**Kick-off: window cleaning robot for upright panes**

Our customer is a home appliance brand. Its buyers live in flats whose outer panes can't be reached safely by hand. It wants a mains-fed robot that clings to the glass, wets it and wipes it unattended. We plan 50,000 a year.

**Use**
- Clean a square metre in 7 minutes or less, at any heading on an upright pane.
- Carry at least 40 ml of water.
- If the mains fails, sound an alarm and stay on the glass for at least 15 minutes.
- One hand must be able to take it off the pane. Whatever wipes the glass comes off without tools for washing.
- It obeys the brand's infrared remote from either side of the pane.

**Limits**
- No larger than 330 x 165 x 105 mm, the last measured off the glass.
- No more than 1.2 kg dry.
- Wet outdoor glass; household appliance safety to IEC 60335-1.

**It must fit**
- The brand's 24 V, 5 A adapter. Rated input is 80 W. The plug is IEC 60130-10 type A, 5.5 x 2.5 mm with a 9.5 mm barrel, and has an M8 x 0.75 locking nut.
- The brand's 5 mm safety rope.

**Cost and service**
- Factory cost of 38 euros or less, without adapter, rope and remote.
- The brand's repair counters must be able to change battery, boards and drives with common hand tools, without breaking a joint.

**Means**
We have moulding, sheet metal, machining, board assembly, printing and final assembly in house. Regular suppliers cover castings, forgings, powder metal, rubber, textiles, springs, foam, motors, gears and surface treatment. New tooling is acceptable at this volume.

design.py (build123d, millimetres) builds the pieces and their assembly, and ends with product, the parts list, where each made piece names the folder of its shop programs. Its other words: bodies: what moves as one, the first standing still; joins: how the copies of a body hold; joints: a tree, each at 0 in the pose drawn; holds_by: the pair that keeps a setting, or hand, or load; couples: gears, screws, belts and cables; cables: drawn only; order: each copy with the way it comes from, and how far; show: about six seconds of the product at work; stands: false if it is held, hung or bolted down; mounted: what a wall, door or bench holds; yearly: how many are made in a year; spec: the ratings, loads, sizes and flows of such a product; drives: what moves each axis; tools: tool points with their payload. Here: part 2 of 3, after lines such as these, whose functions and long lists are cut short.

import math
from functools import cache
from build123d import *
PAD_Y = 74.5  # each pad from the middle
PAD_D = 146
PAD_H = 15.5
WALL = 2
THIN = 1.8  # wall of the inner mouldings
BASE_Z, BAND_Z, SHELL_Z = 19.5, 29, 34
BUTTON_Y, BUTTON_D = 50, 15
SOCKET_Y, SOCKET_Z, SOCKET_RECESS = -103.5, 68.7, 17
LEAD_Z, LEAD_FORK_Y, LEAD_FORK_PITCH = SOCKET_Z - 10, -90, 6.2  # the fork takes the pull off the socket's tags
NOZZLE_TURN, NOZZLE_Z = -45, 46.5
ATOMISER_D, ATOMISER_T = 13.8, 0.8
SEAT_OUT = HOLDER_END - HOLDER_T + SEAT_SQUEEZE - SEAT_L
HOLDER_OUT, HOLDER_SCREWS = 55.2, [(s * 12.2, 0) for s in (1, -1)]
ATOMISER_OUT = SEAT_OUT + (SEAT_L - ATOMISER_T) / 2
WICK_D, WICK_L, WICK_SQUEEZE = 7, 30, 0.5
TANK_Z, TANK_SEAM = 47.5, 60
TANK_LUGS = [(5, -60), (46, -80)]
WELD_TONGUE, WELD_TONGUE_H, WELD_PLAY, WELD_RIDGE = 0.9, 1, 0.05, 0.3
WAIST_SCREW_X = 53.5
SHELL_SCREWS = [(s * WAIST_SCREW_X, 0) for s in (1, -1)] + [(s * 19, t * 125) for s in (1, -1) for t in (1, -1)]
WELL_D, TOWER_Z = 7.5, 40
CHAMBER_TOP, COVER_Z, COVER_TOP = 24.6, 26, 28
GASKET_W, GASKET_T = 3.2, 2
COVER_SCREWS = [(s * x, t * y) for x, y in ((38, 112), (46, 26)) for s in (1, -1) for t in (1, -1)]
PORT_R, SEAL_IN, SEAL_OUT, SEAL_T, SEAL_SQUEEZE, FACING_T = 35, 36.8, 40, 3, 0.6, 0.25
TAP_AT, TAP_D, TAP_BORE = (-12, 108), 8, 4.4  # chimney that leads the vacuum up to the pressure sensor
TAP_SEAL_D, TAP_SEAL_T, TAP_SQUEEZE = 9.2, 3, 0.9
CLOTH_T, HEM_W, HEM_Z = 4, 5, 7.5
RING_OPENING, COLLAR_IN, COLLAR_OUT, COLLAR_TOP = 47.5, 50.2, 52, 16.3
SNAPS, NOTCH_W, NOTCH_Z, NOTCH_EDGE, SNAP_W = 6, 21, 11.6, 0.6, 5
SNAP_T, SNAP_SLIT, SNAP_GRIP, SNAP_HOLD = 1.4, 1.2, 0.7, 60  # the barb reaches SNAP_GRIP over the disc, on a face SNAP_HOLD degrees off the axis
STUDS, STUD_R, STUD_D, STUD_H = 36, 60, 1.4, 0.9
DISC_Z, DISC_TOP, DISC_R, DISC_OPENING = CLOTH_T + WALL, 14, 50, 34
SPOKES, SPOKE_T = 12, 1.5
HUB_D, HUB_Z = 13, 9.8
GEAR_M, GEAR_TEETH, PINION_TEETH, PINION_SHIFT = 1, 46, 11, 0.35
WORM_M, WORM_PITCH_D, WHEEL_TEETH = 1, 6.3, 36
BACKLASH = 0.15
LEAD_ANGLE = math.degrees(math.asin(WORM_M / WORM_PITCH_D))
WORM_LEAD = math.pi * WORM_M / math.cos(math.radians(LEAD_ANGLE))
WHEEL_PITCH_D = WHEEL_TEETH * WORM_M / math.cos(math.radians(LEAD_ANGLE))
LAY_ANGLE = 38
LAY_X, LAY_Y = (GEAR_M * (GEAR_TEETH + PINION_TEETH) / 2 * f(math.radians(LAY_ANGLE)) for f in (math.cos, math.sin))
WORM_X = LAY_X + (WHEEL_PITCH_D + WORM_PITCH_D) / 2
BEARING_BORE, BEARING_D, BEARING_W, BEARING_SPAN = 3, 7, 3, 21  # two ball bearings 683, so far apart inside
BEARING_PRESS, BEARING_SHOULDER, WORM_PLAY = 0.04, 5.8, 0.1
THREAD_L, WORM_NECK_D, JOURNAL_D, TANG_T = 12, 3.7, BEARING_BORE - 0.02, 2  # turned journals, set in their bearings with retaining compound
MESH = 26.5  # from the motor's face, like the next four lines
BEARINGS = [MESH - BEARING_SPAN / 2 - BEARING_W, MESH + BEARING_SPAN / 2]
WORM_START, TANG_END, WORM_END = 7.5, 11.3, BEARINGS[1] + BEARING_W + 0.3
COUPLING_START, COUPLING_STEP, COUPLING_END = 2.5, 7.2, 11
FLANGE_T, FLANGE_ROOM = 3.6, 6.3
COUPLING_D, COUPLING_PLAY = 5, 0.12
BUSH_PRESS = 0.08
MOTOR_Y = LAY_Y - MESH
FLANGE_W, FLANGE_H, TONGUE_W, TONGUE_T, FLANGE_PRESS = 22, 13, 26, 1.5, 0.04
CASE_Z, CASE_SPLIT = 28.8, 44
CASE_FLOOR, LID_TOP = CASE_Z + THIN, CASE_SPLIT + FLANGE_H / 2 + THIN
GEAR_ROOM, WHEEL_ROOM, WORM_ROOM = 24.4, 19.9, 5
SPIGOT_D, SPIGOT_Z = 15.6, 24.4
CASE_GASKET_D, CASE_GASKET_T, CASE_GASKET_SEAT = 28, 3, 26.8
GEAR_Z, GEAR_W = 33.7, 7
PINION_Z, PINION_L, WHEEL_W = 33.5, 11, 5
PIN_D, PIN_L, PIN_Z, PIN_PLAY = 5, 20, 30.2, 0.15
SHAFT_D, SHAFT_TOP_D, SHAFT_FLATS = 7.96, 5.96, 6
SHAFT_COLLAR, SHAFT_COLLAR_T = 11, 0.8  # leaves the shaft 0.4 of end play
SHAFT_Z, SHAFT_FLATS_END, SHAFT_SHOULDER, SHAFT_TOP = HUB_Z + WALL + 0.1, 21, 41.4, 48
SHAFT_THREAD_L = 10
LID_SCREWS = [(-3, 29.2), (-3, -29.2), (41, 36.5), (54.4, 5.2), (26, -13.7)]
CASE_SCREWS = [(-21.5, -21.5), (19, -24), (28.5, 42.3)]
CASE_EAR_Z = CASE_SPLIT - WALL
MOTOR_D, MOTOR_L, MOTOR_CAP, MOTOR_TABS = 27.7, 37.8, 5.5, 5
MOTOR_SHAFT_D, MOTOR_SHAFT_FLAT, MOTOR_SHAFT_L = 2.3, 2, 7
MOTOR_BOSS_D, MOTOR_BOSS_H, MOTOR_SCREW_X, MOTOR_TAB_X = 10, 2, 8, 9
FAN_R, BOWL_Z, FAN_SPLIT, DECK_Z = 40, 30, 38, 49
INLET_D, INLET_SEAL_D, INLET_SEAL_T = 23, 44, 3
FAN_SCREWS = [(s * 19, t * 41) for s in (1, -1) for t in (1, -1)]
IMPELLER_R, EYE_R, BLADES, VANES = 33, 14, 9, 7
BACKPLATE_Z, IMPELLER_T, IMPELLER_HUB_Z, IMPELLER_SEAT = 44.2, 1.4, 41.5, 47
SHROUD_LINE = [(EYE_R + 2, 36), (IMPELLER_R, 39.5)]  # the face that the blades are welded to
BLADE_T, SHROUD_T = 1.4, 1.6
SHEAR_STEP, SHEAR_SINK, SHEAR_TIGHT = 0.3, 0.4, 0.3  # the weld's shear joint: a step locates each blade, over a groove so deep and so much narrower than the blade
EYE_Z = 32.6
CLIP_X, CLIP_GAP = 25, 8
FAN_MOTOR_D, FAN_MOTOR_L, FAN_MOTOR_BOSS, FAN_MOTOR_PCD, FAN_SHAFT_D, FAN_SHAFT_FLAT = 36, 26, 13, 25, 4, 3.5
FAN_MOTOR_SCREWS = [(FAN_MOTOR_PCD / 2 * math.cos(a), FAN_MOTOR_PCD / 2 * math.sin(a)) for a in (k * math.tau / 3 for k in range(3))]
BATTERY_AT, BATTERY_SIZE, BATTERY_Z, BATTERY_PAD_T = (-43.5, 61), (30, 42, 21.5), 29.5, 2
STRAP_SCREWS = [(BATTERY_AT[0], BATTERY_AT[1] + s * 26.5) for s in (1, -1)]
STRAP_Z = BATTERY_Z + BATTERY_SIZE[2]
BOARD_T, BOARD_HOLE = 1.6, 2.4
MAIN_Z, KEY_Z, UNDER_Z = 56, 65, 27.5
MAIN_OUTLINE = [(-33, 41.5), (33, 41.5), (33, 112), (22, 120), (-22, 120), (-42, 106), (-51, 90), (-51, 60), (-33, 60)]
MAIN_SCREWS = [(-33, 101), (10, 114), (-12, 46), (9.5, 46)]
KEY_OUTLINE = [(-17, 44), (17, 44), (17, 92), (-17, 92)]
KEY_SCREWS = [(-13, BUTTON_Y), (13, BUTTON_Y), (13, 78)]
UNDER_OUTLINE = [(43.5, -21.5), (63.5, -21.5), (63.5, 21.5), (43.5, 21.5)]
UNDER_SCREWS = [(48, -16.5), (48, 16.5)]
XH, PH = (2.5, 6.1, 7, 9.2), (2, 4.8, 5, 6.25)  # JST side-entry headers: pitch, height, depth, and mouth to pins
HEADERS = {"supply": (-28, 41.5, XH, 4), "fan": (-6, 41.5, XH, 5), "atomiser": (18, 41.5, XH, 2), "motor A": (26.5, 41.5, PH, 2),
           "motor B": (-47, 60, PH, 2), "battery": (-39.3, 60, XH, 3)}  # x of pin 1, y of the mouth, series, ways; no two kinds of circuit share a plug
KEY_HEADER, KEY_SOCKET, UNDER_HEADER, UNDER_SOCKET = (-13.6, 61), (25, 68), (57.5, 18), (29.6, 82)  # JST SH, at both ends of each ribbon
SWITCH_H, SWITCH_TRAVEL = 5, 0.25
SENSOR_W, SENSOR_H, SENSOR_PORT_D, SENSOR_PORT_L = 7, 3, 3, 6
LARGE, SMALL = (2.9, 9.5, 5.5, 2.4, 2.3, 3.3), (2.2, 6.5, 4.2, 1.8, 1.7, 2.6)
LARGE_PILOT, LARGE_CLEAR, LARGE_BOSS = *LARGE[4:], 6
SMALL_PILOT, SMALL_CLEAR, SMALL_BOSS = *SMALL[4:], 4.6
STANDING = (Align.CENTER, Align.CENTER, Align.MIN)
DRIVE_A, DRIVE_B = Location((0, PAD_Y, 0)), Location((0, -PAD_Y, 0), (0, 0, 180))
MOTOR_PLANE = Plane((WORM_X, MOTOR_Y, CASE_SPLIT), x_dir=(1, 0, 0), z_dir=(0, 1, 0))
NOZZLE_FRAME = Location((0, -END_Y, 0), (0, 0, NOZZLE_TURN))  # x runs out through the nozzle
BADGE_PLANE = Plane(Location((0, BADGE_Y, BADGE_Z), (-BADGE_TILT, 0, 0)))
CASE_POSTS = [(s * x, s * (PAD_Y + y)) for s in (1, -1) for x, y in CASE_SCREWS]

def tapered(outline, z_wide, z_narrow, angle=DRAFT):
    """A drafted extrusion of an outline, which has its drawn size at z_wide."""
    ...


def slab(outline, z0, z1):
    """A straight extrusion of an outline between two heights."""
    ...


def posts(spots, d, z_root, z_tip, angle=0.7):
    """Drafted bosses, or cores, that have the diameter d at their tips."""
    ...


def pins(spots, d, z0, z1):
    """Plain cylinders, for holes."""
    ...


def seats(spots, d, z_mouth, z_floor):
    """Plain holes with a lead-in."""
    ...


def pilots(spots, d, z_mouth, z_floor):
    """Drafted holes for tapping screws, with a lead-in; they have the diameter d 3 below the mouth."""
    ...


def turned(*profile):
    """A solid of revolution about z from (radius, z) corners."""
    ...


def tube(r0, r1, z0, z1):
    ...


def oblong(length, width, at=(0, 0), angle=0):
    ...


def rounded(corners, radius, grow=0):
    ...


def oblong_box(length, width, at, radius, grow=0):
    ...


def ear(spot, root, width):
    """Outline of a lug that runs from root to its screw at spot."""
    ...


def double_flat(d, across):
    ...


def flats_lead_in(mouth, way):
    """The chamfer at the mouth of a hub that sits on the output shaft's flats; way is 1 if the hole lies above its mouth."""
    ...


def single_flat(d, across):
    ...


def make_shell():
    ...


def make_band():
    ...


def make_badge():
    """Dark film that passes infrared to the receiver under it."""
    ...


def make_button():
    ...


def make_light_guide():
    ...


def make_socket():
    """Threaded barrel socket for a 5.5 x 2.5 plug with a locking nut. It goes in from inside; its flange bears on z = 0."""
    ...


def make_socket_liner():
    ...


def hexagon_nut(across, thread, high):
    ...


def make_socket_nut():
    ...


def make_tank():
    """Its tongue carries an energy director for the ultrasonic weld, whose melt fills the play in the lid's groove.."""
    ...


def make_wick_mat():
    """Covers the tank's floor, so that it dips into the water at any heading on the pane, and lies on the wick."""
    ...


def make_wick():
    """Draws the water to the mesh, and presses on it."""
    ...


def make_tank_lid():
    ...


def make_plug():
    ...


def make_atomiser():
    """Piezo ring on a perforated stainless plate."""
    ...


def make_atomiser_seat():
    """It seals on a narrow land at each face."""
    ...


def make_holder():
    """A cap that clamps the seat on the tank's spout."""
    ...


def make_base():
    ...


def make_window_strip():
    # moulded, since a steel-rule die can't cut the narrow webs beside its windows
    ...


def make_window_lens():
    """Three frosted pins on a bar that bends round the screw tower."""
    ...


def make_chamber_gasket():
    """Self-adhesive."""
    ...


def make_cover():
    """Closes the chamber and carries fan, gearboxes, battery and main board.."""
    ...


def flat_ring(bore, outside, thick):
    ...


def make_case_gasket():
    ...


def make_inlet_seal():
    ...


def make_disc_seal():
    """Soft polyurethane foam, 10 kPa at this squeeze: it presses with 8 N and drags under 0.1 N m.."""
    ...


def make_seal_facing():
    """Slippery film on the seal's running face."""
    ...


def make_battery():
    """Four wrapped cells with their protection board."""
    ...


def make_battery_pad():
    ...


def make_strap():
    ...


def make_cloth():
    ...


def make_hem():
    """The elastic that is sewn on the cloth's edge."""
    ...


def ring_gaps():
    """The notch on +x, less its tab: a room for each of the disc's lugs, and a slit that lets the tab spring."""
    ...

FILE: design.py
def make_ring():
    """Its flange is unbroken all round, and seals on the disc's rim."""
    edge, flange = PAD_H / 2 - CLOTH_T, CLOTH_T + WALL
    centre = Vector(PAD_D / 2 - PAD_H / 2, PAD_H / 2)
    outer, gaps = PAD_D / 2 - CLOTH_T, ring_gaps()
    with BuildPart() as catch:  # a long ramp leads it on, a steep face holds it; it peels off for washing
        with BuildSketch(Plane.XZ):
            slope, tip, root = 1 / math.tan(math.radians(SNAP_HOLD)), DISC_R - SNAP_GRIP, COLLAR_IN + 0.4
            Polygon((root, DISC_TOP - (root - DISC_R) * slope), (root, COLLAR_TOP), (tip + 0.02, DISC_TOP + 0.6), (tip, DISC_TOP + SNAP_GRIP * slope), align=None)
        extrude(amount=SNAP_W / 2 - 0.2, both=True)
    with BuildPart() as ring:
        with BuildSketch(Plane.XZ):  # flange with a turned-up rim inside the cloth
            with BuildLine():
                arc = CenterArc(centre, edge, -90, 88)
                Polyline(arc @ 1, (outer - 0.05, centre.Y + 0.5), (outer - 1.75, centre.Y + 0.5), (outer - 1.8, centre.Y - 0.6), (outer - 3, flange), (COLLAR_OUT, flange),
                         (COLLAR_OUT - 0.15, COLLAR_TOP), (COLLAR_IN + 0.4, COLLAR_TOP), (COLLAR_IN + 0.1, COLLAR_TOP - 0.5), (COLLAR_IN, flange),
                         (RING_OPENING + 0.3, flange), (RING_OPENING, flange - 0.3), (RING_OPENING, CLOTH_T), arc @ 0)
            make_face()
        revolve()
        with PolarLocations(0, SNAPS):
            add(catch.part)
            add(gaps, mode=Mode.SUBTRACT)
        with PolarLocations(STUD_R, STUDS):  # studs that carry the torque into the cloth
            add(posts([(0, 0)], STUD_D, CLOTH_T + 0.2, CLOTH_T - STUD_H, 15)[0])
    return ring.part


def make_disc():
    """Spoked drive disc."""
    under, seat, side = DISC_TOP - WALL, HUB_Z + WALL, DISC_R - SNAP_GRIP - 0.15
    half = (NOTCH_W - SNAP_W) / 4 - 0.5
    with BuildPart() as lug:  # pointed below, it finds the ring's notch
        with BuildSketch(Plane.YZ.offset(DISC_R - 2)):
            Polygon((-0.3, NOTCH_Z + 0.2), (0.3, NOTCH_Z + 0.2), (half, DISC_TOP), (half - 0.05, COLLAR_TOP - 0.1), (0.05 - half, COLLAR_TOP - 0.1), (-half, DISC_TOP), align=None)
        extrude(amount=COLLAR_OUT - DISC_R + 1.7)
    with BuildPart() as disc:
        add(turned((DISC_OPENING, under), (side - 1.6, under), (side - 1.4, DISC_Z), (side - 0.1, DISC_Z), (side, under - 1), (DISC_R - 0.03, under + 0.6),
                   (DISC_R, DISC_TOP), (DISC_OPENING, DISC_TOP)))
        add(turned((0, HUB_Z), (HUB_D / 2 - 1.4, HUB_Z), (HUB_D / 2 - 1.3, DISC_Z), (HUB_D / 2 + 0.3, DISC_Z), (HUB_D / 2 + 0.45, under), (HUB_D / 2 - 0.2, SHAFT_FLATS_END - 0.3), (0, SHAFT_FLATS_END - 0.3)))
        add(turned((20, under), (20.1, DISC_Z), (21.4, DISC_Z), (21.5, under)))
        with PolarLocations(0, SPOKES, start_angle=180 / SPOKES):
            add(tapered(oblong_box(side - HUB_D / 2, SPOKE_T + 0.2, (side / 2 + HUB_D / 4 - 0.6, 0), 0.2), under, DISC_Z))
        with PolarLocations(0, SNAPS):
            for way in (1, -1):
                add(lug.part.rotate(Axis.Z, way * math.degrees((NOTCH_W + SNAP_W) / 4 / (COLLAR_IN + 0.8))))
        add(slab(double_flat(SHAFT_D + 0.14, SHAFT_FLATS + 0.1), SHAFT_Z, SHAFT_FLATS_END), mode=Mode.SUBTRACT)
        add(flats_lead_in(SHAFT_FLATS_END - 0.3, -1), mode=Mode.SUBTRACT)
        add(pins([(0, 0)], 4.4, HUB_Z, seat + 1), mode=Mode.SUBTRACT)
    return disc.part



def gear_outline(module, teeth, shift=0, helix=0):
    """Involute teeth at 20 degrees, one of them on +x."""
    slant = math.cos(math.radians(helix))
    pitch, pressure = module * teeth / 2 / slant, math.atan(math.tan(math.radians(20)) / slant)
    base, tip, root = pitch * math.cos(pressure), pitch + module * (1 + shift), pitch - module * (1.25 - shift)
    involute = lambda a: math.tan(a) - a
    half = (math.pi / 2 + 2 * shift * math.tan(math.radians(20))) / teeth - BACKLASH / 2 / pitch / 2 + involute(pressure)
    low = max(base, root)
    flank = [(r, half - involute(math.acos(min(base / r, 1)))) for r in (low + (tip - low) * k / 4 for k in range(5))]
    flank = [(root, flank[0][1])] * (root < base - 0.05) + flank
    at = lambda r, a: Vector(r * math.cos(a), r * math.sin(a))
    edges = []
    for k in range(teeth):
        middle, step = k * math.tau / teeth, math.tau / teeth
        rising, falling = [at(r, middle - a) for r, a in flank], [at(r, middle + a) for r, a in flank[::-1]]
        edges += [Edge.make_spline(rising), Edge.make_line(rising[-1], falling[0]), Edge.make_spline(falling),
                  Edge.make_line(falling[-1], at(flank[0][0], middle + step - flank[0][1]))]
    return Face(Wire(edges))


def make_output_gear():
    top = SHAFT_SHOULDER - 0.1
    rim_r = GEAR_M * GEAR_TEETH / 2 - 3.8
    with BuildPart() as gear:
        add(slab(gear_outline(GEAR_M, GEAR_TEETH, -PINION_SHIFT).rotate(Axis.Z, LAY_ANGLE + 180 / GEAR_TEETH), GEAR_Z, GEAR_Z + GEAR_W))
        for face, web in ((GEAR_Z, GEAR_Z + 2.4), (GEAR_Z + GEAR_W, GEAR_Z + GEAR_W - 2.4)):
            add(turned((6.4, face), (rim_r, face), (rim_r - 0.3, web), (6.7, web)), mode=Mode.SUBTRACT)
        add(pins([(0, 0)], 12, GEAR_Z + GEAR_W, top))
        add(slab(double_flat(SHAFT_D + 0.14, SHAFT_FLATS + 0.1), GEAR_Z, top), mode=Mode.SUBTRACT)
        add(flats_lead_in(GEAR_Z, 1), mode=Mode.SUBTRACT)
    return gear.part


@cache
def pinion_outline():
    return gear_outline(GEAR_M, PINION_TEETH, PINION_SHIFT).rotate(Axis.Z, LAY_ANGLE + 180)


def make_pinion():
    """Soaked in oil, it runs on the wheel pin; its teeth key the worm wheel."""
    with BuildPart() as pinion:
        add(slab(pinion_outline(), PINION_Z, PINION_Z + PINION_L))
        add(pins([(0, 0)], PIN_D + PIN_PLAY, PINION_Z, PINION_Z + PINION_L), mode=Mode.SUBTRACT)
    return pinion.part


def worm_wheel_blank():
    """The wheel as it is moulded over the pinion's end, before it is hobbed."""
    low, high, tip = CASE_SPLIT - WHEEL_W / 2, CASE_SPLIT + WHEEL_W / 2, WHEEL_PITCH_D / 2 + WORM_M
    bore = PIN_D / 2 + 0.3
    with BuildPart() as blank:
        add(turned((bore, low), (tip, low), (tip - 0.05, high), (tip - 4, high), (tip - 4.2, low + 2.4), (8.8, low + 2.4), (8.6, high), (bore, high)))
        add(slab(pinion_outline(), low, PINION_Z + PINION_L), mode=Mode.SUBTRACT)
    return blank.part


def make_worm_wheel():
    twist = math.degrees(WHEEL_W * math.tan(math.radians(LEAD_ANGLE)) / (WHEEL_PITCH_D / 2))
    teeth, low = gear_outline(WORM_M, WHEEL_TEETH, helix=LEAD_ANGLE), CASE_SPLIT - WHEEL_W / 2
    with BuildPart() as wheel:
        loft([teeth.moved(Location((0, 0, low + k * WHEEL_W), (0, 0, (k - 0.5) * twist))) for k in (0, 1)], ruled=True)
        add(pins([(0, 0)], WHEEL_PITCH_D - 5, low, low + WHEEL_W), mode=Mode.SUBTRACT)
        add(worm_wheel_blank() & pins([(0, 0)], WHEEL_PITCH_D - 5, low, low + WHEEL_W)[0])
    return wheel.part


def worm_groove():
    """Radius of the root, radius of the tip, and the groove's width at the root."""
    root, tip = WORM_PITCH_D / 2 - 1.25 * WORM_M, WORM_PITCH_D / 2 + WORM_M
    return root, tip, WORM_LEAD / 2 + BACKLASH / 2 - 2.5 * WORM_M * math.tan(math.radians(20))


def worm_profile():
    """The turned outline as (diameter, z), from the tang to the far journal."""
    near, far, tip = BEARINGS[0] + BEARING_W, BEARINGS[1], WORM_PITCH_D + 2 * WORM_M
    start, end = MESH - THREAD_L / 2, MESH + THREAD_L / 2
    return [(JOURNAL_D - 0.6, WORM_START), (JOURNAL_D, WORM_START + 0.3), (JOURNAL_D, near), (WORM_NECK_D, near), (WORM_NECK_D, start), (tip, start),
            (tip, end), (WORM_NECK_D, end), (WORM_NECK_D, far), (JOURNAL_D, far), (JOURNAL_D, WORM_END - 0.3), (JOURNAL_D - 0.6, WORM_END)]


def make_worm():
    """Right-handed, one start; z runs from the motor's face. Its shoulders lead the thrust into a ball bearing each way."""
    root, tip, width = worm_groove()
    spread = (tip + 0.2 - root) * math.tan(math.radians(20))
    with BuildPart() as groove:
        with BuildSketch(Plane.XZ):
            Polygon((root, -width / 2), (tip + 0.2, -width / 2 - spread), (tip + 0.2, width / 2 + spread), (root, width / 2), align=None)
        sweep(path=Edge.make_helix(WORM_LEAD, WORM_LEAD, root), is_frenet=True)
    with BuildPart() as worm:
        add(turned((0, WORM_START), *[(d / 2, z) for d, z in worm_profile()], (0, WORM_END)))
        for k in range(-2, 3):
            add(groove.part.moved(Pos(Z=MESH + (k - 0.5) * WORM_LEAD)), mode=Mode.SUBTRACT)
        with Locations(*[(0, s * (TANG_T / 2 + 1), WORM_START) for s in (1, -1)]):
            Box(JOURNAL_D, 2, TANG_END - WORM_START, align=STANDING, mode=Mode.SUBTRACT)
    return worm.part


def make_coupling():
    """Sits on the flat of the motor's shaft and slides on the worm's tang, so that it passes torque but no thrust."""
    with BuildPart() as coupling:
        add(posts([(0, 0)], COUPLING_D - 0.2, COUPLING_START, COUPLING_END, 0.6))
        add(slab(single_flat(MOTOR_SHAFT_D - 0.03, MOTOR_SHAFT_FLAT - 0.03), COUPLING_START, COUPLING_STEP), mode=Mode.SUBTRACT)
        add(slab(double_flat(JOURNAL_D + COUPLING_PLAY, TANG_T + COUPLING_PLAY), COUPLING_STEP, COUPLING_END), mode=Mode.SUBTRACT)
        add(posts([(0, 0)], MOTOR_SHAFT_D - 0.8, COUPLING_START, COUPLING_START + 0.7, 45), mode=Mode.SUBTRACT)
        add(posts([(0, 0)], TANG_T, COUPLING_END, COUPLING_END - 0.7, 45), mode=Mode.SUBTRACT)
    return coupling.part


def output_shaft_blank():
    r, top, collar = SHAFT_D / 2, SHAFT_TOP_D / 2, GEAR_Z - SHAFT_COLLAR_T
    return turned((2, SHAFT_Z), (r - 0.4, SHAFT_Z), (r, SHAFT_Z + 0.4), (r, collar), (SHAFT_COLLAR / 2, collar), (SHAFT_COLLAR / 2, GEAR_Z), (r, GEAR_Z), (r, SHAFT_SHOULDER),
                  (top, SHAFT_SHOULDER), (top, SHAFT_TOP - 0.4), (top - 0.4, SHAFT_TOP), (0, SHAFT_TOP), (0, SHAFT_Z + SHAFT_THREAD_L + 3), (1.65, SHAFT_Z + SHAFT_THREAD_L + 2),
                  (1.65, SHAFT_Z + SHAFT_THREAD_L), (2, SHAFT_Z + SHAFT_THREAD_L))


def make_output_shaft():
    with BuildPart() as shaft:
        add(output_shaft_blank())
        for z0, z1 in ((SHAFT_Z, SHAFT_FLATS_END), (GEAR_Z, SHAFT_SHOULDER)):
            with Locations(*[(0, s * (SHAFT_FLATS / 2 + 2), z0) for s in (1, -1)]):
                Box(SHAFT_D, 4, z1 - z0, align=STANDING, mode=Mode.SUBTRACT)
    return shaft.part


def worm_room_outline(grow=0):
    """The room of wheel and worm."""
    with BuildSketch() as outline:
        add(oblong_box(2 * WORM_ROOM, BEARING_SPAN, (WORM_X, LAY_Y), 1.4, grow))
        with Locations((LAY_X, LAY_Y)):
            Circle(WHEEL_ROOM + grow)
    return outline.sketch


def case_outline(grow=0):
    with BuildSketch() as outline:
        add(worm_room_outline(grow))
        Circle(GEAR_ROOM + grow)
    return outline.sketch


def along_worm(d, start, end):
    return MOTOR_PLANE * pins([(0, 0)], d, start, end)[0]


def across_worm(width, start, end, radius=0):
    """An outline on the worm's axis, between two distances from the motor's face."""
    with BuildSketch() as outline:
        with Locations((WORM_X, MOTOR_Y + (start + end) / 2)):
            Rectangle(width, end - start)
        if radius:
            fillet(outline.vertices(), radius)
    return outline.sketch


def worm_tunnel(side):
    """The box for the motor flange and the tunnel for the bearings, under (-1) or over (1) the joint face."""
    box = tapered(across_worm(TONGUE_W + 2 * THIN, 0.1, FLANGE_ROOM + THIN, 0.8), CASE_SPLIT, CASE_SPLIT + side * (FLANGE_H / 2 + THIN), 0.7)
    pipe = along_worm(BEARING_D + 2 * THIN, FLANGE_ROOM + 1, WORM_END + 0.6 + THIN)
    return [box, pipe.split(Plane.XY.offset(CASE_SPLIT), Keep.TOP if side > 0 else Keep.BOTTOM)]


def worm_seats(side):
    """What case (-1) or lid (1) leaves free. Screwed shut, the two clamp the motor flange and the bearings' outer rings."""
    floor, tight = CASE_SPLIT + side * (FLANGE_H - FLANGE_PRESS) / 2, FLANGE_PRESS / 2
    window = tapered(across_worm(FLANGE_W + 0.5, -1, FLANGE_ROOM), CASE_SPLIT, floor, 0.7)
    groove = slab(across_worm(TONGUE_W - FLANGE_PRESS, FLANGE_T - TONGUE_T + tight, FLANGE_T - tight), *sorted((CASE_SPLIT, floor)))
    lead_in = tapered(across_worm(TONGUE_W + 0.8, FLANGE_T - TONGUE_T - 0.4, FLANGE_T + 0.4), CASE_SPLIT, CASE_SPLIT + side * 0.5, 45)
    bearings = along_worm(BEARING_D - BEARING_PRESS, BEARINGS[0] - WORM_PLAY / 2, BEARINGS[1] + BEARING_W + WORM_PLAY / 2)
    return [window, groove, lead_in, bearings, along_worm(BEARING_SHOULDER, FLANGE_ROOM - 1, WORM_END + 0.6)]


def lid_ears(spots, width=7):
    return [ear((x, y), (WORM_X, y) if x > WORM_X else (LAY_X, LAY_Y) if y > 30 else (0, 0), width) for x, y in spots]


def make_gear_case():
    lay = [(LAY_X, LAY_Y)]
    with BuildPart() as case:
        add(tapered(case_outline(THIN), CASE_SPLIT, CASE_Z, 0.7))
        add(posts([(0, 0)], SPIGOT_D - 0.1, CASE_Z + 0.5, SPIGOT_Z))
        add(worm_tunnel(-1))
        for outline in lid_ears(CASE_SCREWS + LID_SCREWS):
            add(slab(outline, CASE_EAR_Z, CASE_SPLIT))
        for outline in lid_ears(LID_SCREWS, SMALL_BOSS + 0.2):
            add(tapered(outline, CASE_SPLIT, CASE_SPLIT - 7, 0.7))
        add(tapered(case_outline(), CASE_SPLIT, CASE_FLOOR, 0.7), mode=Mode.SUBTRACT)
        add(posts(lay, PIN_D + 3.2, CASE_FLOOR - 1, PINION_Z - 0.2))
        add(worm_seats(-1), mode=Mode.SUBTRACT)
        add(seats([(0, 0)], 12 - BUSH_PRESS, CASE_FLOOR, SPIGOT_Z), mode=Mode.SUBTRACT)
        add(seats(lay, PIN_D - 0.04, PINION_Z - 0.2, PIN_Z), mode=Mode.SUBTRACT)
        add(pilots(LID_SCREWS, SMALL_PILOT, CASE_SPLIT, CASE_SPLIT - 5.6), mode=Mode.SUBTRACT)
        add(pins(CASE_SCREWS, LARGE_CLEAR, CASE_EAR_Z, CASE_SPLIT), mode=Mode.SUBTRACT)
    return case.part


def make_gear_lid():
    lay, top = [(LAY_X, LAY_Y)], CASE_SPLIT + THIN
    with BuildPart() as lid:
        add(slab(case_outline(THIN), CASE_SPLIT, top))
        for outline in lid_ears(LID_SCREWS):
            add(slab(outline, CASE_SPLIT, top))
        add(tapered(worm_room_outline(THIN), top, LID_TOP, 0.7))
        add(worm_tunnel(1))
        add(posts([(0, 0)], 14.2, top - 1, SHAFT_TOP))
        add(Solid.revolve(Face(Wire.make_polygon([(GEAR_ROOM - r, 0, CASE_SPLIT - z) for r, z in ((0.15, 0), (0.15, 1.2), (0.5, 1.8), (1.4, 1.8), (1.45, 0))])), 250, Axis.Z).rotate(Axis.Z, 92))  # locating lip
        add(tapered(worm_room_outline(), CASE_SPLIT, LID_TOP - THIN, 0.7), mode=Mode.SUBTRACT)
        add(posts(lay, PIN_D + 3.2, LID_TOP - 1, CASE_SPLIT + WHEEL_W / 2 + 0.2))
        add(worm_seats(1), mode=Mode.SUBTRACT)
        add(seats([(0, 0)], 10 - BUSH_PRESS, CASE_SPLIT, SHAFT_TOP), mode=Mode.SUBTRACT)
        add(seats(lay, PIN_D - 0.02, CASE_SPLIT + WHEEL_W / 2 + 0.2, LID_TOP - THIN), mode=Mode.SUBTRACT)
        add(pins(LID_SCREWS, SMALL_CLEAR, CASE_SPLIT, top), mode=Mode.SUBTRACT)
    return lid.part


def make_motor_flange():
    """Screwed to the motor's face; its tongues are pressed into the grooves of case and lid."""
    with BuildPart() as flange:
        add(slab(oblong_box(FLANGE_W, FLANGE_H, (0, 0), 0.6), 0, FLANGE_T))
        add(slab(oblong_box(TONGUE_W, FLANGE_H, (0, 0), 0.6), FLANGE_T - TONGUE_T, FLANGE_T))
        add(pins([(0, 0)], MOTOR_BOSS_D + 0.1, 0, FLANGE_T) + pins([(s * MOTOR_SCREW_X, 0) for s in (1, -1)], 2.8, 0, FLANGE_T), mode=Mode.SUBTRACT)
    return flange.part


def make_motor():
    with BuildPart() as motor:
        add(pins([(0, 0)], MOTOR_D, MOTOR_CAP - MOTOR_L, 0))
        fillet(motor.faces().sort_by(Axis.Z)[-1].edges(), 0.9)
        add(pins([(0, 0)], MOTOR_D - 1, -MOTOR_L, -MOTOR_CAP))
        add(pins([(0, 0)], MOTOR_BOSS_D, -MOTOR_L - MOTOR_TABS / 2, MOTOR_BOSS_H))
        with Locations(*[(0, s * MOTOR_TAB_X, -MOTOR_L - MOTOR_TABS) for s in (1, -1)]):
            Box(2.8, 0.4, MOTOR_TABS, align=STANDING)
        add(pins([(0, 0)], MOTOR_SHAFT_D + 0.04, -3, MOTOR_BOSS_H) + pins([(s * MOTOR_SCREW_X, 0) for s in (1, -1)], 2.5, -3, 0), mode=Mode.SUBTRACT)
    return motor.part


def make_motor_shaft():
    with BuildPart() as shaft:
        add(pins([(0, 0)], MOTOR_SHAFT_D, -2.9, MOTOR_SHAFT_L))
        chamfer(shaft.edges().group_by(Axis.Z)[-1], 0.2)
        with Locations((MOTOR_SHAFT_FLAT, 0, MOTOR_BOSS_H + 0.3)):
            Box(MOTOR_SHAFT_D, MOTOR_SHAFT_D, MOTOR_SHAFT_L, align=STANDING, mode=Mode.SUBTRACT)
    return shaft.part


def flanged_bush(bore, outside, length):
    """Sintered bronze; the underside of its 2 mm flange lies on z = 0."""
    with BuildPart() as bush:
        add(turned((bore / 2, 2 - length), (outside / 2, 2 - length), (outside / 2, 0), (outside / 2 + 2, 0), (outside / 2 + 2, 2), (bore / 2, 2)))
        rims = bush.edges().filter_by(GeomType.CIRCLE).group_by(Axis.Z)
        chamfer(rims[0] + rims[-1], 0.3)
    return bush.part


def make_lower_bush():
    return flanged_bush(8, 12, 8)


def make_upper_bush():
    return flanged_bush(6, 10, 6)


def make_inner_ring():
    return flat_ring(BEARING_BORE, 4.3, BEARING_W)


def make_outer_ring():
    with BuildPart() as ring:
        add(tube(2.35, BEARING_D / 2, 0, BEARING_W))
        chamfer(ring.edges().filter_by(GeomType.CIRCLE).group_by(SortBy.RADIUS)[-1], 0.3)
    return ring.part


def make_thrust_washer():
    return flat_ring(6, 12, 0.5)


def make_lay_pin():
    with BuildPart() as pin:
        Cylinder(PIN_D / 2, PIN_L, align=STANDING)
        chamfer(pin.edges().filter_by(GeomType.CIRCLE), 0.4)
    return pin.part


# Fan

def make_fan_bowl():
    inner, inlet, floor = FAN_R - THIN, INLET_D / 2, BOWL_Z + THIN
    with BuildPart() as bowl:
        add(turned((inlet + 0.15, COVER_Z), (inlet + THIN - 0.05, COVER_Z), (inlet + THIN + 0.05, BOWL_Z), (FAN_R - 3, BOWL_Z), (FAN_R - 0.1, BOWL_Z + 3), (FAN_R, FAN_SPLIT),
                   (inner + 0.8, FAN_SPLIT), (inner + 0.75, FAN_SPLIT + 1.2), (inner - 0.15, FAN_SPLIT + 1.2), (inner - 0.3, BOWL_Z + 3.7), (FAN_R - 3.9, floor),
                   (inlet + 1.6, floor), (inlet + 1.5, floor + 2.6), (inlet, floor + 2.6)))
        for spot in FAN_SCREWS:
            add(fan_ear(spot, FAN_SPLIT - THIN))
    return bowl.part


def fan_ear(spot, z):
    lug = slab(ear(spot, (0.8 * spot[0], 0.8 * spot[1]), 8), z, z + THIN)
    return lug.cut(*pins([(0, 0)], 2 * FAN_R - 1, z, z + THIN), *pins([spot], LARGE_CLEAR, z, z + THIN))


def make_fan_housing():
    """Carries the motor on a deck; the air leaves upward between the vanes round it."""
    inner, top = FAN_R - THIN, DECK_Z + WALL
    with BuildPart() as housing:
        add(turned((inner + 0.95, FAN_SPLIT), (FAN_R + 0.2, FAN_SPLIT), (FAN_R - 0.05, top), (inner - 0.2, top), (inner, FAN_SPLIT + 1.4), (inner + 0.9, FAN_SPLIT + 1.4)))
        add(turned((FAN_MOTOR_BOSS / 2 + 0.1, DECK_Z), (IMPELLER_R - 1.5, DECK_Z), (IMPELLER_R - 1.4, DECK_Z - 2.5), (IMPELLER_R - 0.1, DECK_Z - 2.5), (IMPELLER_R, top), (FAN_MOTOR_BOSS / 2 + 0.1, top)))
        vane = tapered(oblong(24, 1.5, (IMPELLER_R + 2.6, 0), -55), top, DECK_Z - 2.5) & tube(IMPELLER_R - 0.7, inner + 0.6, FAN_SPLIT, top)
        with PolarLocations(0, VANES):
            add(vane)
        for spot in FAN_SCREWS:
            add(fan_ear(spot, FAN_SPLIT))
        add(posts([(s * (CLIP_X + t * CLIP_GAP / 2), 0) for s in (1, -1) for t in (1, -1)], 2.8, top - 1, top + 10, 1))  # forks that keep the leads off the motor
        add(pins(FAN_MOTOR_SCREWS, 3.3, DECK_Z, top), mode=Mode.SUBTRACT)
    return housing.part


def blades(thick, depth):
    """The impeller's blades, or the room for them, reaching so deep into the shroud."""
    (r0, z0), (r1, z1) = SHROUD_LINE
    with BuildSketch() as section:
        with BuildLine():
            camber = ThreePointArc(*[Vector(r, 0).rotate(Axis.Z, a) for r, a in ((r0 + 0.9, 0), (25, 32), (r1 - 0.9, 56))])
        SlotArc(camber, thick)
    with BuildPart() as row:
        with PolarLocations(0, BLADES):
            add(tapered(section.sketch, BACKPLATE_Z, z0 - depth - 0.5, 0.8))
        with Locations((0, 0, -depth)):
            add(turned((0, z0), (r0, z0), (r1, z1), (r1 + 1, z1), (r1 + 1, z0 - 1), (0, z0 - 1)), mode=Mode.SUBTRACT)
    return row.part


def make_impeller():
    """Backplate with backward-curved blades; it turns clockwise seen from the motor, which tightens its nut."""
    top = BACKPLATE_Z + IMPELLER_T
    with BuildPart() as impeller:
        add(blades(BLADE_T, SHEAR_STEP + SHEAR_SINK))
        add(turned((0, IMPELLER_HUB_Z), (4.6, IMPELLER_HUB_Z), (4.8, BACKPLATE_Z), (IMPELLER_R, BACKPLATE_Z), (IMPELLER_R, top), (4.4, top), (4.3, IMPELLER_SEAT), (0, IMPELLER_SEAT)))
        add(slab(single_flat(FAN_SHAFT_D + 0.02, FAN_SHAFT_FLAT + 0.02), IMPELLER_HUB_Z, IMPELLER_SEAT), mode=Mode.SUBTRACT)
    return impeller.part

def make_shroud():
    """Welded on by ultrasound. It is drawn with the blades resting on its steps, before they sink into the grooves"""
    (r0, z0), (r1, z1) = SHROUD_LINE
    with BuildPart() as shroud:
        add(turned((EYE_R - 0.3, EYE_Z), (EYE_R + 0.9, EYE_Z), (EYE_R + 1, z0 - 1.9), (r0 + 0.4, z0 + 0.05 - SHROUD_T), (r1, z1 - SHROUD_T), (r1, z1), (r0, z0), (EYE_R - 0.2, z0 - 1.2)))
        add(blades(BLADE_T + 2 * WELD_PLAY, SHEAR_STEP), mode=Mode.SUBTRACT)
        add(blades(BLADE_T - SHEAR_TIGHT, SHEAR_STEP + SHEAR_SINK), mode=Mode.SUBTRACT)
    return shroud.part


def make_fan_motor():
    """Its face lies on z = 0 and its shaft points down."""
    with BuildPart() as motor:
        add(pins([(0, 0)], FAN_MOTOR_D, 0, FAN_MOTOR_L))
        chamfer(motor.edges().filter_by(GeomType.CIRCLE), 0.8)
        add(pins([(0, 0)], FAN_MOTOR_BOSS, -WALL, FAN_MOTOR_L + 1.5))
        with Locations((0, FAN_MOTOR_D / 2, FAN_MOTOR_L - 4)):
            Box(9, 4, 4)  # outlet of the leads
        with PolarLocations(FAN_MOTOR_D / 2, 4, start_angle=45):
            with Locations((0, 0, 10)):
                Box(3, 8, 6, mode=Mode.SUBTRACT)  # cooling windows
        add(pins([(0, 0)], 6.04, -WALL, 10) + pins(FAN_MOTOR_SCREWS, 3, 0, 5), mode=Mode.SUBTRACT)
    return motor.part


def make_fan_rotor():
    seat = IMPELLER_SEAT - DECK_Z - WALL
    with BuildPart() as rotor:
        add(pins([(0, 0)], 6, seat, 9.9))
        add(slab(single_flat(FAN_SHAFT_D, FAN_SHAFT_FLAT), seat - 12, seat))
    return rotor.part


# Boards

def bare_board(corners, holes, more=()):
    with BuildPart() as board:
        add(slab(rounded(corners, 2), 0, BOARD_T))
        add(pins(holes, BOARD_HOLE, 0, BOARD_T) + list(more), mode=Mode.SUBTRACT)
    return board.part


def make_main_board():
    return bare_board(MAIN_OUTLINE, MAIN_SCREWS)


def make_key_board():
    return bare_board(KEY_OUTLINE, KEY_SCREWS)


def make_under_board():
    """Built with its parts' side up; it is turned over about x in the robot."""
    return bare_board(UNDER_OUTLINE, UNDER_SCREWS, pins([(WAIST_SCREW_X, 0)], WELL_D + 4, 0, BOARD_T))


def make_switch():
    with BuildPart() as body:
        Box(6, 6, 3.5, align=STANDING)
        with GridLocations(7.5, 4.5, 2, 2):
            Box(1.5, 0.7, 0.3, align=STANDING)
        add(pins([(0, 0)], 3.7, 2.2, 3.5), mode=Mode.SUBTRACT)
    return body.part


def make_switch_key():
    with BuildPart() as key:
        add(pins([(0, 0)], 3.5, 2.7, SWITCH_H))
    return key.part


def make_pressure_sensor():
    """It hangs under the main board, its port down."""
    with BuildPart() as sensor:
        Box(SENSOR_W, SENSOR_W, SENSOR_H, align=STANDING)
        with GridLocations(8.5, 2.54, 2, 3):
            Box(1.5, 0.6, 0.3, align=STANDING)
        add(pins([(0, 0)], SENSOR_PORT_D, SENSOR_H, SENSOR_H + SENSOR_PORT_L))
        chamfer(sensor.edges().group_by(Axis.Z)[-1], 0.3)
        add(pins([(0, 0)], 1.2, SENSOR_H - 1, SENSOR_H + SENSOR_PORT_L), mode=Mode.SUBTRACT)
    return sensor.part


def make_sensor_seal():
    """Closed-cell foam, pushed on the sensor's port; the board's screws press it on the chimney."""
    return flat_ring(SENSOR_PORT_D, TAP_SEAL_D, TAP_SEAL_T)


# Screws, washers and nuts

def screw(d, length, head, high, point=0.0):
    with BuildPart() as body:
        tip = [(0.3, -length), (d / 2, point - length)] if point else [(d / 2 - 0.3, -length), (d / 2, 0.3 - length)]
        add(turned((0, -length), *tip, (d / 2, 0), (head / 2, 0), (head / 2, 0.45 * high), (0.3 * head, high), (0, high)))
        with Locations((0, 0, high)):
            for turn in (0, 90):
                Box(0.5 * head, 0.13 * head, high, rotation=(0, 0, turn), mode=Mode.SUBTRACT)
    return body.part


def make_large_screw():
    return screw(*LARGE[:4], point=2.3)


def make_small_screw():
    return screw(*SMALL[:4], point=1.8)


def make_motor_screw():
    return screw(2.5, 6, 5, 2.1)


def make_fan_motor_screw():
    """Button head with a hexagon socket."""
    with BuildPart() as body:
        add(turned((0, -6), (1.2, -6), (1.5, -5.7), (1.5, 0), (2.85, 0), (2.85, 0.25), (2.6, 0.66), (1.15, 1.65), (0, 1.65)))
        with BuildSketch(Plane.XY.offset(1.65)):
            RegularPolygon(1, 6, major_radius=False)
        extrude(amount=-1.1, mode=Mode.SUBTRACT)
    return body.part


def make_fan_motor_washer():
    return flat_ring(3.2, 7, 0.5)


def make_disc_screw():
    return screw(4, 10, 8, 3.1)


def make_washer():
    return flat_ring(4.3, 9, 0.8)


def make_fan_nut():
    with BuildPart() as nut:
        add(hexagon_nut(7, FAN_SHAFT_D, 3.2))
        add(turned((FAN_SHAFT_D / 2, 3.2), (3.3, 3.2), (3.3, 4.5), (2.8, 5), (FAN_SHAFT_D / 2, 5)))  # crown with the nylon insert
    return nut.part


# Wiring

def plug_body(series, ways, grow=0):
    """The part of a JST plug that goes into its header; pin 1 lies on x = 0 and the mouth on y = 0."""
    pitch, high, depth, _ = series
    with BuildPart() as body:
        with Locations(((ways - 1) * pitch / 2, (depth - 1) / 2, high / 2)):
            Box((ways + 1) * pitch - 1.5 + 2 * grow, depth - 1, high - 1.4 + 2 * grow)
    return body.part


def header(series, ways):
    pitch, high, depth, to_pins = series
    with BuildPart() as socket:
        add(plug_body(series, ways, 0.7))
        add(plug_body(series, ways, 0.7).moved(Pos(Y=1)))
        add(plug_body(series, ways), mode=Mode.SUBTRACT)
        with Locations(((ways - 1) * pitch / 2, 1.5, high)):
            Box(1.8, 3, 1.6, mode=Mode.SUBTRACT)  # keyway
        for k in range(ways):
            with Locations((k * pitch, (depth + to_pins) / 2, high / 2)):
                Box(0.6, to_pins - depth + 0.6, 0.6)
            with Locations((k * pitch, to_pins, 0)):
                Box(0.6, 0.6, high / 2, align=STANDING)
    return socket.part


def lead_plug(series, ways):
    pitch, high, *_ = series
    with BuildPart() as plug:
        add(plug_body(series, ways, 0.015))  # a friction lock
        with Locations(((ways - 1) * pitch / 2, -1, high / 2)):
            Box((ways + 1) * pitch - 0.6, 2, high - 0.8)  # grip
        with Locations(((ways - 1) * pitch / 2, 1.2, high - 0.5)):
            Box(1.6, 2.4, 0.8)  # key
        with Locations(*[(k * pitch, -0.5, high / 2) for k in range(ways)]):
            Cylinder(0.75, 3, rotation=(90, 0, 0), mode=Mode.SUBTRACT)
    return plug.part


def make_power_header():
    return header(XH, 4)


def make_power_plug():
    return lead_plug(XH, 4)


def make_fan_header():
    return header(XH, 5)


def make_fan_plug():
    return lead_plug(XH, 5)


def make_atomiser_header():
    return header(XH, 2)


def make_atomiser_plug():
    return lead_plug(XH, 2)


def make_load_header():
    return header(PH, 2)


def make_load_plug():
    return lead_plug(PH, 2)


def make_battery_header():
    return header(XH, 3)


def make_battery_plug():
    return lead_plug(XH, 3)


def wire(d, colour, *corners):
    """A lead from terminal to terminal, each corner rounded to three and a half diameters."""
    points = [Vector(corner) for corner in corners]
    ways = [(b - a).normalized() for a, b in zip(points, points[1:])]
    through = [(points[0], ways[0])]
    for corner, before, after in zip(points[1:], ways, ways[1:]):
        reach = 3.5 * d * math.tan(math.radians(before.get_angle(after)) / 2)
        through += [(corner - before * reach, before), (corner + after * reach, after)]
    through.append((points[-1], ways[-1]))
    return {"d": d, "finish": f"{colour} plastic", "through": [["body", [round(v, 2) for v in at], [round(v, 3) for v in way]] for at, way in through]}


def plug_in(header, pin, run_up=6):
    """The last straight of a lead, into its plug on the main board."""
    x, mouth, (pitch, high, *_), _ = HEADERS[header]
    z = MAIN_Z + BOARD_T + high / 2
    return (x + pin * pitch, mouth - run_up, z), (x + pin * pitch, mouth + 1, z)


def wiring():
    leads, top = [], MAIN_Z + BOARD_T
    # The supply and atomiser leads each lie in a loop of 90 mm, so that the shell can stand beside the base while they are plugged in
    for k, (tag, high) in enumerate(((-1, 0), (-1, 1), (1, 1), (1, 0))):
        z, side = LEAD_Z + 1.8 * high, 0.9 * tag
        leads.append(wire(1.4, "red" if tag < 0 else "black", (2.5 * tag, SOCKET_Y + 0.5, z), (2.5 * tag, SOCKET_Y + 5, z), (side, LEAD_FORK_Y - 3, z), (side, -80, z), (side - 2, -66, z),
                          (side - 2, side - 45, z), (-14 - side, side - 45, z), (-14 - side, side - 95, z), (side - 26, side - 95, z), (side - CLIP_X, -20, z), (side - CLIP_X, 14, z), *plug_in("supply", k)))
    outlet = FAN_MOTOR_D / 2 + 2, DECK_Z + WALL + FAN_MOTOR_L - 4
    for k, colour in enumerate(("red", "black", "blue", "yellow")):
        leads.append(wire(1.4, colour, (2 * k - 3, *outlet), (2 * k - 3, outlet[0] + 4, outlet[1]), *plug_in("fan", k + (k > 1))))
    tabs, low, high = PAD_Y + MOTOR_Y - MOTOR_L - MOTOR_TABS + 1, CASE_SPLIT - MOTOR_TAB_X, CASE_SPLIT + MOTOR_TAB_X
    leads += [wire(1.2, "red", (WORM_X, tabs, low), (WORM_X, tabs - 11, low), (WORM_X - 2, tabs - 11, top), *plug_in("motor A", 0, 27)),
              wire(1.2, "black", (WORM_X, tabs, high), (WORM_X, tabs - 7, high), *plug_in("motor A", 1, 23)),
              wire(1.2, "red", (-WORM_X, -tabs, low), (-WORM_X, 10 - tabs, low), *plug_in("motor B", 0, 48)),
              wire(1.2, "black", (-WORM_X, -tabs, high), (-WORM_X, 10 - tabs, high), *plug_in("motor B", 1, 56))]
    end = BATTERY_AT[1] - BATTERY_SIZE[1] / 2
    for k, colour in enumerate(("black", "white", "red")):
        x = BATTERY_AT[0] + 7 + 2 * k
        leads.append(wire(1.2, colour, (x, end, STRAP_Z - 5), (x, end - 6, STRAP_Z - 5), (x, end - 6, top + XH[1] / 2), *plug_in("battery", k)))
    for k, colour in enumerate(("red", "black")):
        x, y, z = (NOZZLE_FRAME * Pos(ATOMISER_OUT + ATOMISER_T, k - 0.5, NOZZLE_Z + 0.3 - ATOMISER_D / 2)).position
        leads.append(wire(0.8, colour, (x, y, z), (x, y, SHELL_Z), (52 + k, -95, SHELL_Z), (52 + k, k - 50, SHELL_Z), (44 - k, k - 50, SHELL_Z), (44 - k, k - 96, SHELL_Z), (35 + k, k - 96, SHELL_Z),
                          (35 + k, -46, SHELL_Z), (39 + k, -27, MAIN_Z - 1), (CLIP_X + k - 0.5, -12, MAIN_Z), (CLIP_X + k - 0.5, 10, MAIN_Z), *plug_in("atomiser", k, 12)))
    for k in range(-3, 4):
        (x, y), (x1, y1), z = KEY_HEADER, KEY_SOCKET, KEY_Z + BOARD_T + 1.5  # a loop, so that the shell lifts far enough to unplug it
        leads.append(wire(0.8, "grey", (x - 1.5, y + k, z), (x - 16, y + k, z), (x - 16, y + k, z + 5.7), (x1 + 15, y1 + k, z + 5.7), (x1 + 15, y1 + k, top + 6), (x1, y1 + k, top + 6), (x1, y1 + k, top + 2.5)))
    for k in range(-2, 3):
        (x, y), (x1, y1), z = UNDER_HEADER, UNDER_SOCKET, UNDER_Z - 1.5
        leads.append(wire(0.8, "grey", (x + k, y + 1.5, z), (x + k, y + 8.5, z), (x + k - 8, y + 8.5, top + 3), (x1 + 10 + k, y1 + k, top + 1.5), (x1 + 1.5, y1 + k, top + 1.5)))
    return leads


def at(spots, z, flipped=False):
    return [Location((x, y, z), (180 * flipped, 0, 0)) for x, y in spots]


def on_drives(*places):
    return [drive * place for drive in (DRIVE_A, DRIVE_B) for place in places or [Location()]]


def at_headers(series, ways):
    return [Pos(x, mouth, MAIN_Z + BOARD_T) for x, mouth, *kind in HEADERS.values() if kind == [series, ways]]


def along_nozzle(out):
    return NOZZLE_FRAME * Plane((out, 0, NOZZLE_Z), x_dir=(0, 1, 0), z_dir=(1, 0, 0)).location


if __name__ == "__main__":
    motor_place, switch_place = MOTOR_PLANE.location, Pos(0, BUTTON_Y, KEY_Z + BOARD_T)
    socket_place, fan_place = Pos(0, SOCKET_Y, SOCKET_Z - WALL), Pos(Z=DECK_Z + WALL)
    bearing_places = on_drives(*[motor_place * Pos(Z=start) for start in BEARINGS])
    large_screw, small_screw, washer = make_large_screw(), make_small_screw(), make_washer()

    def copies(make, places):
        piece = make() if callable(make) else make
        return [place * piece for place in places]

    assembly = Compound(children=[
        Location() * make_base(),  # Base-1
        Location() * make_band(),  # Rim band-1
        Location() * make_shell(),  # Shell-1
        BADGE_PLANE.location * make_badge(),  # Badge-1
        Location() * make_button(),  # Button-1
        Location() * make_light_guide(),  # Light guide-1
        socket_place * make_socket(),  # Power socket-1
        socket_place * make_socket_liner(),  # Socket liner-1
        Location((0, SOCKET_Y, SOCKET_Z), (0, 0, 90)) * make_socket_nut(),  # Socket nut-1
        Pos(Z=BASE_Z) * make_window_strip(),  # Underside strip-1
        Pos(Z=BASE_Z) * make_window_lens(),  # Underside lens-1
        Location() * make_tank(),  # Tank-1
        Location() * make_tank_lid(),  # Tank lid-1
        Location() * make_plug(),  # Filler plug-1
        Pos(Z=TANK_Z + THIN) * make_wick_mat(),  # Wick mat-1
        along_nozzle(ATOMISER_OUT - WICK_L) * make_wick(),  # Wick-1
        along_nozzle(0) * make_holder(),  # Atomiser holder-1
        along_nozzle(SEAT_OUT) * make_atomiser_seat(),  # Atomiser seat-1
        along_nozzle(ATOMISER_OUT) * make_atomiser(),  # Atomiser-1
        Pos(Z=COVER_Z - GASKET_T) * make_chamber_gasket(),  # Chamber gasket-1
        Location() * make_cover(),  # Chamber cover-1
        Pos(Z=BOWL_Z - INLET_SEAL_T) * make_inlet_seal(),  # Inlet seal-1
        Location() * make_fan_bowl(),  # Fan bowl-1
        Location() * make_fan_housing(),  # Fan housing-1
        fan_place * make_fan_motor(),  # Fan motor-1
        fan_place * make_fan_rotor(),  # Fan rotor-1
        Location() * make_impeller(),  # Impeller-1
        Pos(Z=-SHEAR_SINK) * make_shroud(),  # Impeller shroud-1
        Pos(Z=IMPELLER_HUB_Z - 0.8) * washer,  # Impeller washer-1
        at([(0, 0)], IMPELLER_HUB_Z - 0.8, True)[0] * make_fan_nut(),  # Impeller nut-1
        *copies(make_fan_motor_washer, at(FAN_MOTOR_SCREWS, DECK_Z, True)),  # Fan motor washer
        *copies(make_fan_motor_screw, at(FAN_MOTOR_SCREWS, DECK_Z - 0.5, True)),  # Fan motor screw
        *copies(make_case_gasket, on_drives(Pos(Z=CASE_Z - CASE_GASKET_T))),  # Gearbox gasket
        *copies(make_gear_case, on_drives()),  # Gear case
        *copies(make_gear_lid, on_drives()),  # Gear lid
        *copies(make_lower_bush, on_drives(Pos(Z=CASE_FLOOR))),  # Lower bush
        *copies(make_upper_bush, on_drives(*at([(0, 0)], CASE_SPLIT, True))),  # Upper bush
        *copies(make_output_shaft, on_drives()),  # Output shaft
        *copies(make_output_gear, on_drives()),  # Output gear
        *copies(make_thrust_washer, on_drives(Pos(Z=SHAFT_SHOULDER))),  # Thrust washer
        *copies(make_lay_pin, on_drives(Pos(LAY_X, LAY_Y, PIN_Z))),  # Wheel pin
        *copies(make_pinion, on_drives(Pos(LAY_X, LAY_Y))),  # Pinion
        *copies(make_worm_wheel, on_drives(Pos(LAY_X, LAY_Y))),  # Worm wheel
        *copies(make_worm, on_drives(motor_place)),  # Worm
        *copies(make_inner_ring, bearing_places),  # Bearing inner ring
        *copies(make_outer_ring, bearing_places),  # Bearing outer ring
        *copies(make_coupling, on_drives(motor_place)),  # Coupling
        *copies(make_motor_flange, on_drives(motor_place)),  # Motor flange
        *copies(make_motor, on_drives(motor_place)),  # Pad motor
        *copies(make_motor_shaft, on_drives(motor_place)),  # Pad motor shaft
        *copies(make_motor_screw, on_drives(*[motor_place * Pos(s * MOTOR_SCREW_X, 0, FLANGE_T) for s in (1, -1)])),  # Motor screw
        *copies(make_disc_seal, on_drives(Pos(Z=DISC_TOP + FACING_T))),  # Disc seal
        *copies(make_seal_facing, on_drives(Pos(Z=DISC_TOP))),  # Seal facing
        *copies(make_disc, on_drives()),  # Drive disc
        *copies(washer, on_drives(Pos(Z=HUB_Z - 0.8))),  # Disc washer
        *copies(make_disc_screw, on_drives(*at([(0, 0)], HUB_Z - 0.8, True))),  # Disc screw
        *copies(make_ring, on_drives()),  # Cloth ring
        *copies(make_cloth, on_drives()),  # Cloth
        *copies(make_hem, on_drives()),  # Hem elastic
        Pos(Z=COVER_TOP) * make_battery_pad(),  # Battery pad-1
        Pos(*BATTERY_AT, BATTERY_Z) * make_battery(),  # Battery-1
        Pos(Z=STRAP_Z) * make_strap(),  # Battery strap-1
        Pos(Z=MAIN_Z) * make_main_board(),  # Main board-1
        Pos(Z=KEY_Z) * make_key_board(),  # Key board-1
        Location((0, 0, UNDER_Z + BOARD_T), (180, 0, 0)) * make_under_board(),  # Underside board-1
        switch_place * make_switch(),  # Switch-1
        switch_place * make_switch_key(),  # Switch key-1
        at([TAP_AT], MAIN_Z, True)[0] * make_pressure_sensor(),  # Pressure sensor-1
        Pos(*TAP_AT, MAIN_Z - SENSOR_H - TAP_SEAL_T) * make_sensor_seal(),  # Sensor seal-1
        *copies(make_power_header, at_headers(XH, 4)),  # Power header
        *copies(make_power_plug, at_headers(XH, 4)),  # Power plug
        *copies(make_fan_header, at_headers(XH, 5)),  # Fan header
        *copies(make_fan_plug, at_headers(XH, 5)),  # Fan plug
        *copies(make_atomiser_header, at_headers(XH, 2)),  # Atomiser header
        *copies(make_atomiser_plug, at_headers(XH, 2)),  # Atomiser plug
        *copies(make_load_header, at_headers(PH, 2)),  # Load header
        *copies(make_load_plug, at_headers(PH, 2)),  # Load plug
        *copies(make_battery_header, at_headers(XH, 3)),  # Battery header
        *copies(make_battery_plug, at_headers(XH, 3)),  # Battery plug
        *copies(large_screw, at(SHELL_SCREWS, TOWER_Z - WALL, True)),  # Shell screw
        *copies(large_screw, at(CASE_POSTS, CASE_SPLIT)),  # Gearbox screw
        *copies(large_screw, at(FAN_SCREWS, FAN_SPLIT + THIN)),  # Fan screw
        *copies(large_screw, at(TANK_LUGS, TANK_SEAM - WALL, True)),  # Tank screw
        *copies(small_screw, at(COVER_SCREWS, COVER_TOP)),  # Cover screw
        *copies(small_screw, on_drives(*at(LID_SCREWS, CASE_SPLIT + THIN))),  # Lid screw
        *copies(small_screw, [along_nozzle(HOLDER_OUT + THIN) * Pos(*spot) for spot in HOLDER_SCREWS]),  # Holder screw
        *copies(small_screw, at(STRAP_SCREWS, STRAP_Z + THIN)),  # Strap screw
        *copies(small_screw, at(MAIN_SCREWS, MAIN_Z + BOARD_T)),  # Main board screw
        *copies(small_screw, at(KEY_SCREWS, KEY_Z, True)),  # Key board screw
        *copies(small_screw, at(UNDER_SCREWS, UNDER_Z + BOARD_T)),  # Underside board screw
    ])


MINT, GREEN, BLACK, NATURAL = "#cfe6d6 plastic", "#435f4c plastic", "black plastic", "#ece8da plastic"


def made(name, material, finish, **more):
    return {name: {"folder": name.lower().replace(" ", "_"), "material": material, "finish": finish, **more}}


def bought(names, what, **more):
    return {name: {"bought": what, **more} for name in names.split(", ")}


def thread(male, d, pitch, spot, z0, z1):
    return {"male": male, "d": d, "pitch": pitch, "from": [*spot, z0], "to": [*spot, z1]}


def numbers(name, first, last):
    return [f"{name}-{k}" for k in range(first, last + 1)]


def put(names, way=(0, 0, 1), travel=60, **more):
    return {"put": names.split(", ") if isinstance(names, str) else names, "from": list(way), "travel": travel, **more}


def first(name):
    return {"put": [name]}


DOWN = (0, 0, -1)
OUTWARD = tuple(Vector(1, 0, 0).rotate(Axis.Z, NOZZLE_TURN))
SIDES = (("A", 1, DRIVE_A), ("B", 2, DRIVE_B))
SOCKETS = ["Power header-1", "Fan header-1", "Atomiser header-1", "Load header-1", "Load header-2", "Battery header-1"]
PLUGS = [name.replace("header", "plug") for name in SOCKETS]
STEP = 30  # degrees that the body swings in a step
WORM_RATIO, SPUR_RATIO = WHEEL_TEETH, GEAR_TEETH / PINION_TEETH
PAD_MOTOR = "small brushed DC motor 385, 24 V, rated 0.95 A, 12000 rpm without load, 90 mN m at stall, shaft with a flat"
FAN_MOTOR = "brushless DC motor 3626, 12 to 24 V, 60 W, governed to 20000 rpm, 22 mN m, built-in driver and winding potted, two sealed ball bearings"
SOCKET = "DC barrel socket, panel 5.5 x 2.5, M8, 24 V 5 A"
SWITCH = "tactile switch 6 x 6 x 5, surface mount, 3.5 N"


def gearbox_steps(side, n):
    ahead, behind = (0, 3 - 2 * n, 0), (0, 2 * n - 3, 0)
    return [
        {"group": f"worm {side}", "steps": [
            first(f"Worm-{n}"), *[put(f"Bearing inner ring-{k}, Bearing outer ring-{k}", way, 12) for k, way in ((2 * n - 1, behind), (2 * n, ahead))]]},
        {"group": f"motor {side}", "steps": [
            {"put": [f"Pad motor-{n}", f"Pad motor shaft-{n}"]}, put(f"Motor flange-{n}", ahead, 20), put(numbers("Motor screw", 2 * n - 1, 2 * n), ahead, 20),
            put(f"Coupling-{n}", ahead, 10), put(f"@worm {side}", ahead, 10)]},
        {"group": f"lid {side}", "steps": [first(f"Gear lid-{n}"), put(f"Upper bush-{n}", DOWN, 15)]},
        {"group": f"wheel {side}", "steps": [first(f"Pinion-{n}"), put(f"Worm wheel-{n}", travel=10)]},
        {"group": f"mesh {side}", "steps": [first(f"@wheel {side}"), put(f"@motor {side}", (3 - 2 * n, 0, 0), 10)]},  # wheel and worm are lowered into the case in mesh
        {"group": f"gearbox {side}", "steps": [
            first(f"Gear case-{n}"), put(f"Lower bush-{n}", travel=30), put(f"Wheel pin-{n}", travel=30), put(f"Output shaft-{n}"), put(f"Output gear-{n}", travel=30),
            put(f"Thrust washer-{n}", travel=20), put(f"@mesh {side}", travel=40), put(f"@lid {side}", travel=30), put(numbers("Lid screw", 5 * n - 4, 5 * n), travel=20)]},
        {"group": f"seal {side}", "steps": [first(f"Disc seal-{n}"), put(f"Seal facing-{n}", DOWN, 10)]},
        {"group": f"cloth {side}", "steps": [first(f"Cloth-{n}"), put(f"Hem elastic-{n}", travel=20)]},
        {"group": f"pad {side}", "steps": [first(f"Cloth ring-{n}"), put(f"@cloth {side}", DOWN, 30)]},
    ]


def copies_in(steps):
    return [copy for step in steps for copy in (copies_in(step["steps"]) if "steps" in step else step["put"]) if copy[0] != "@"]
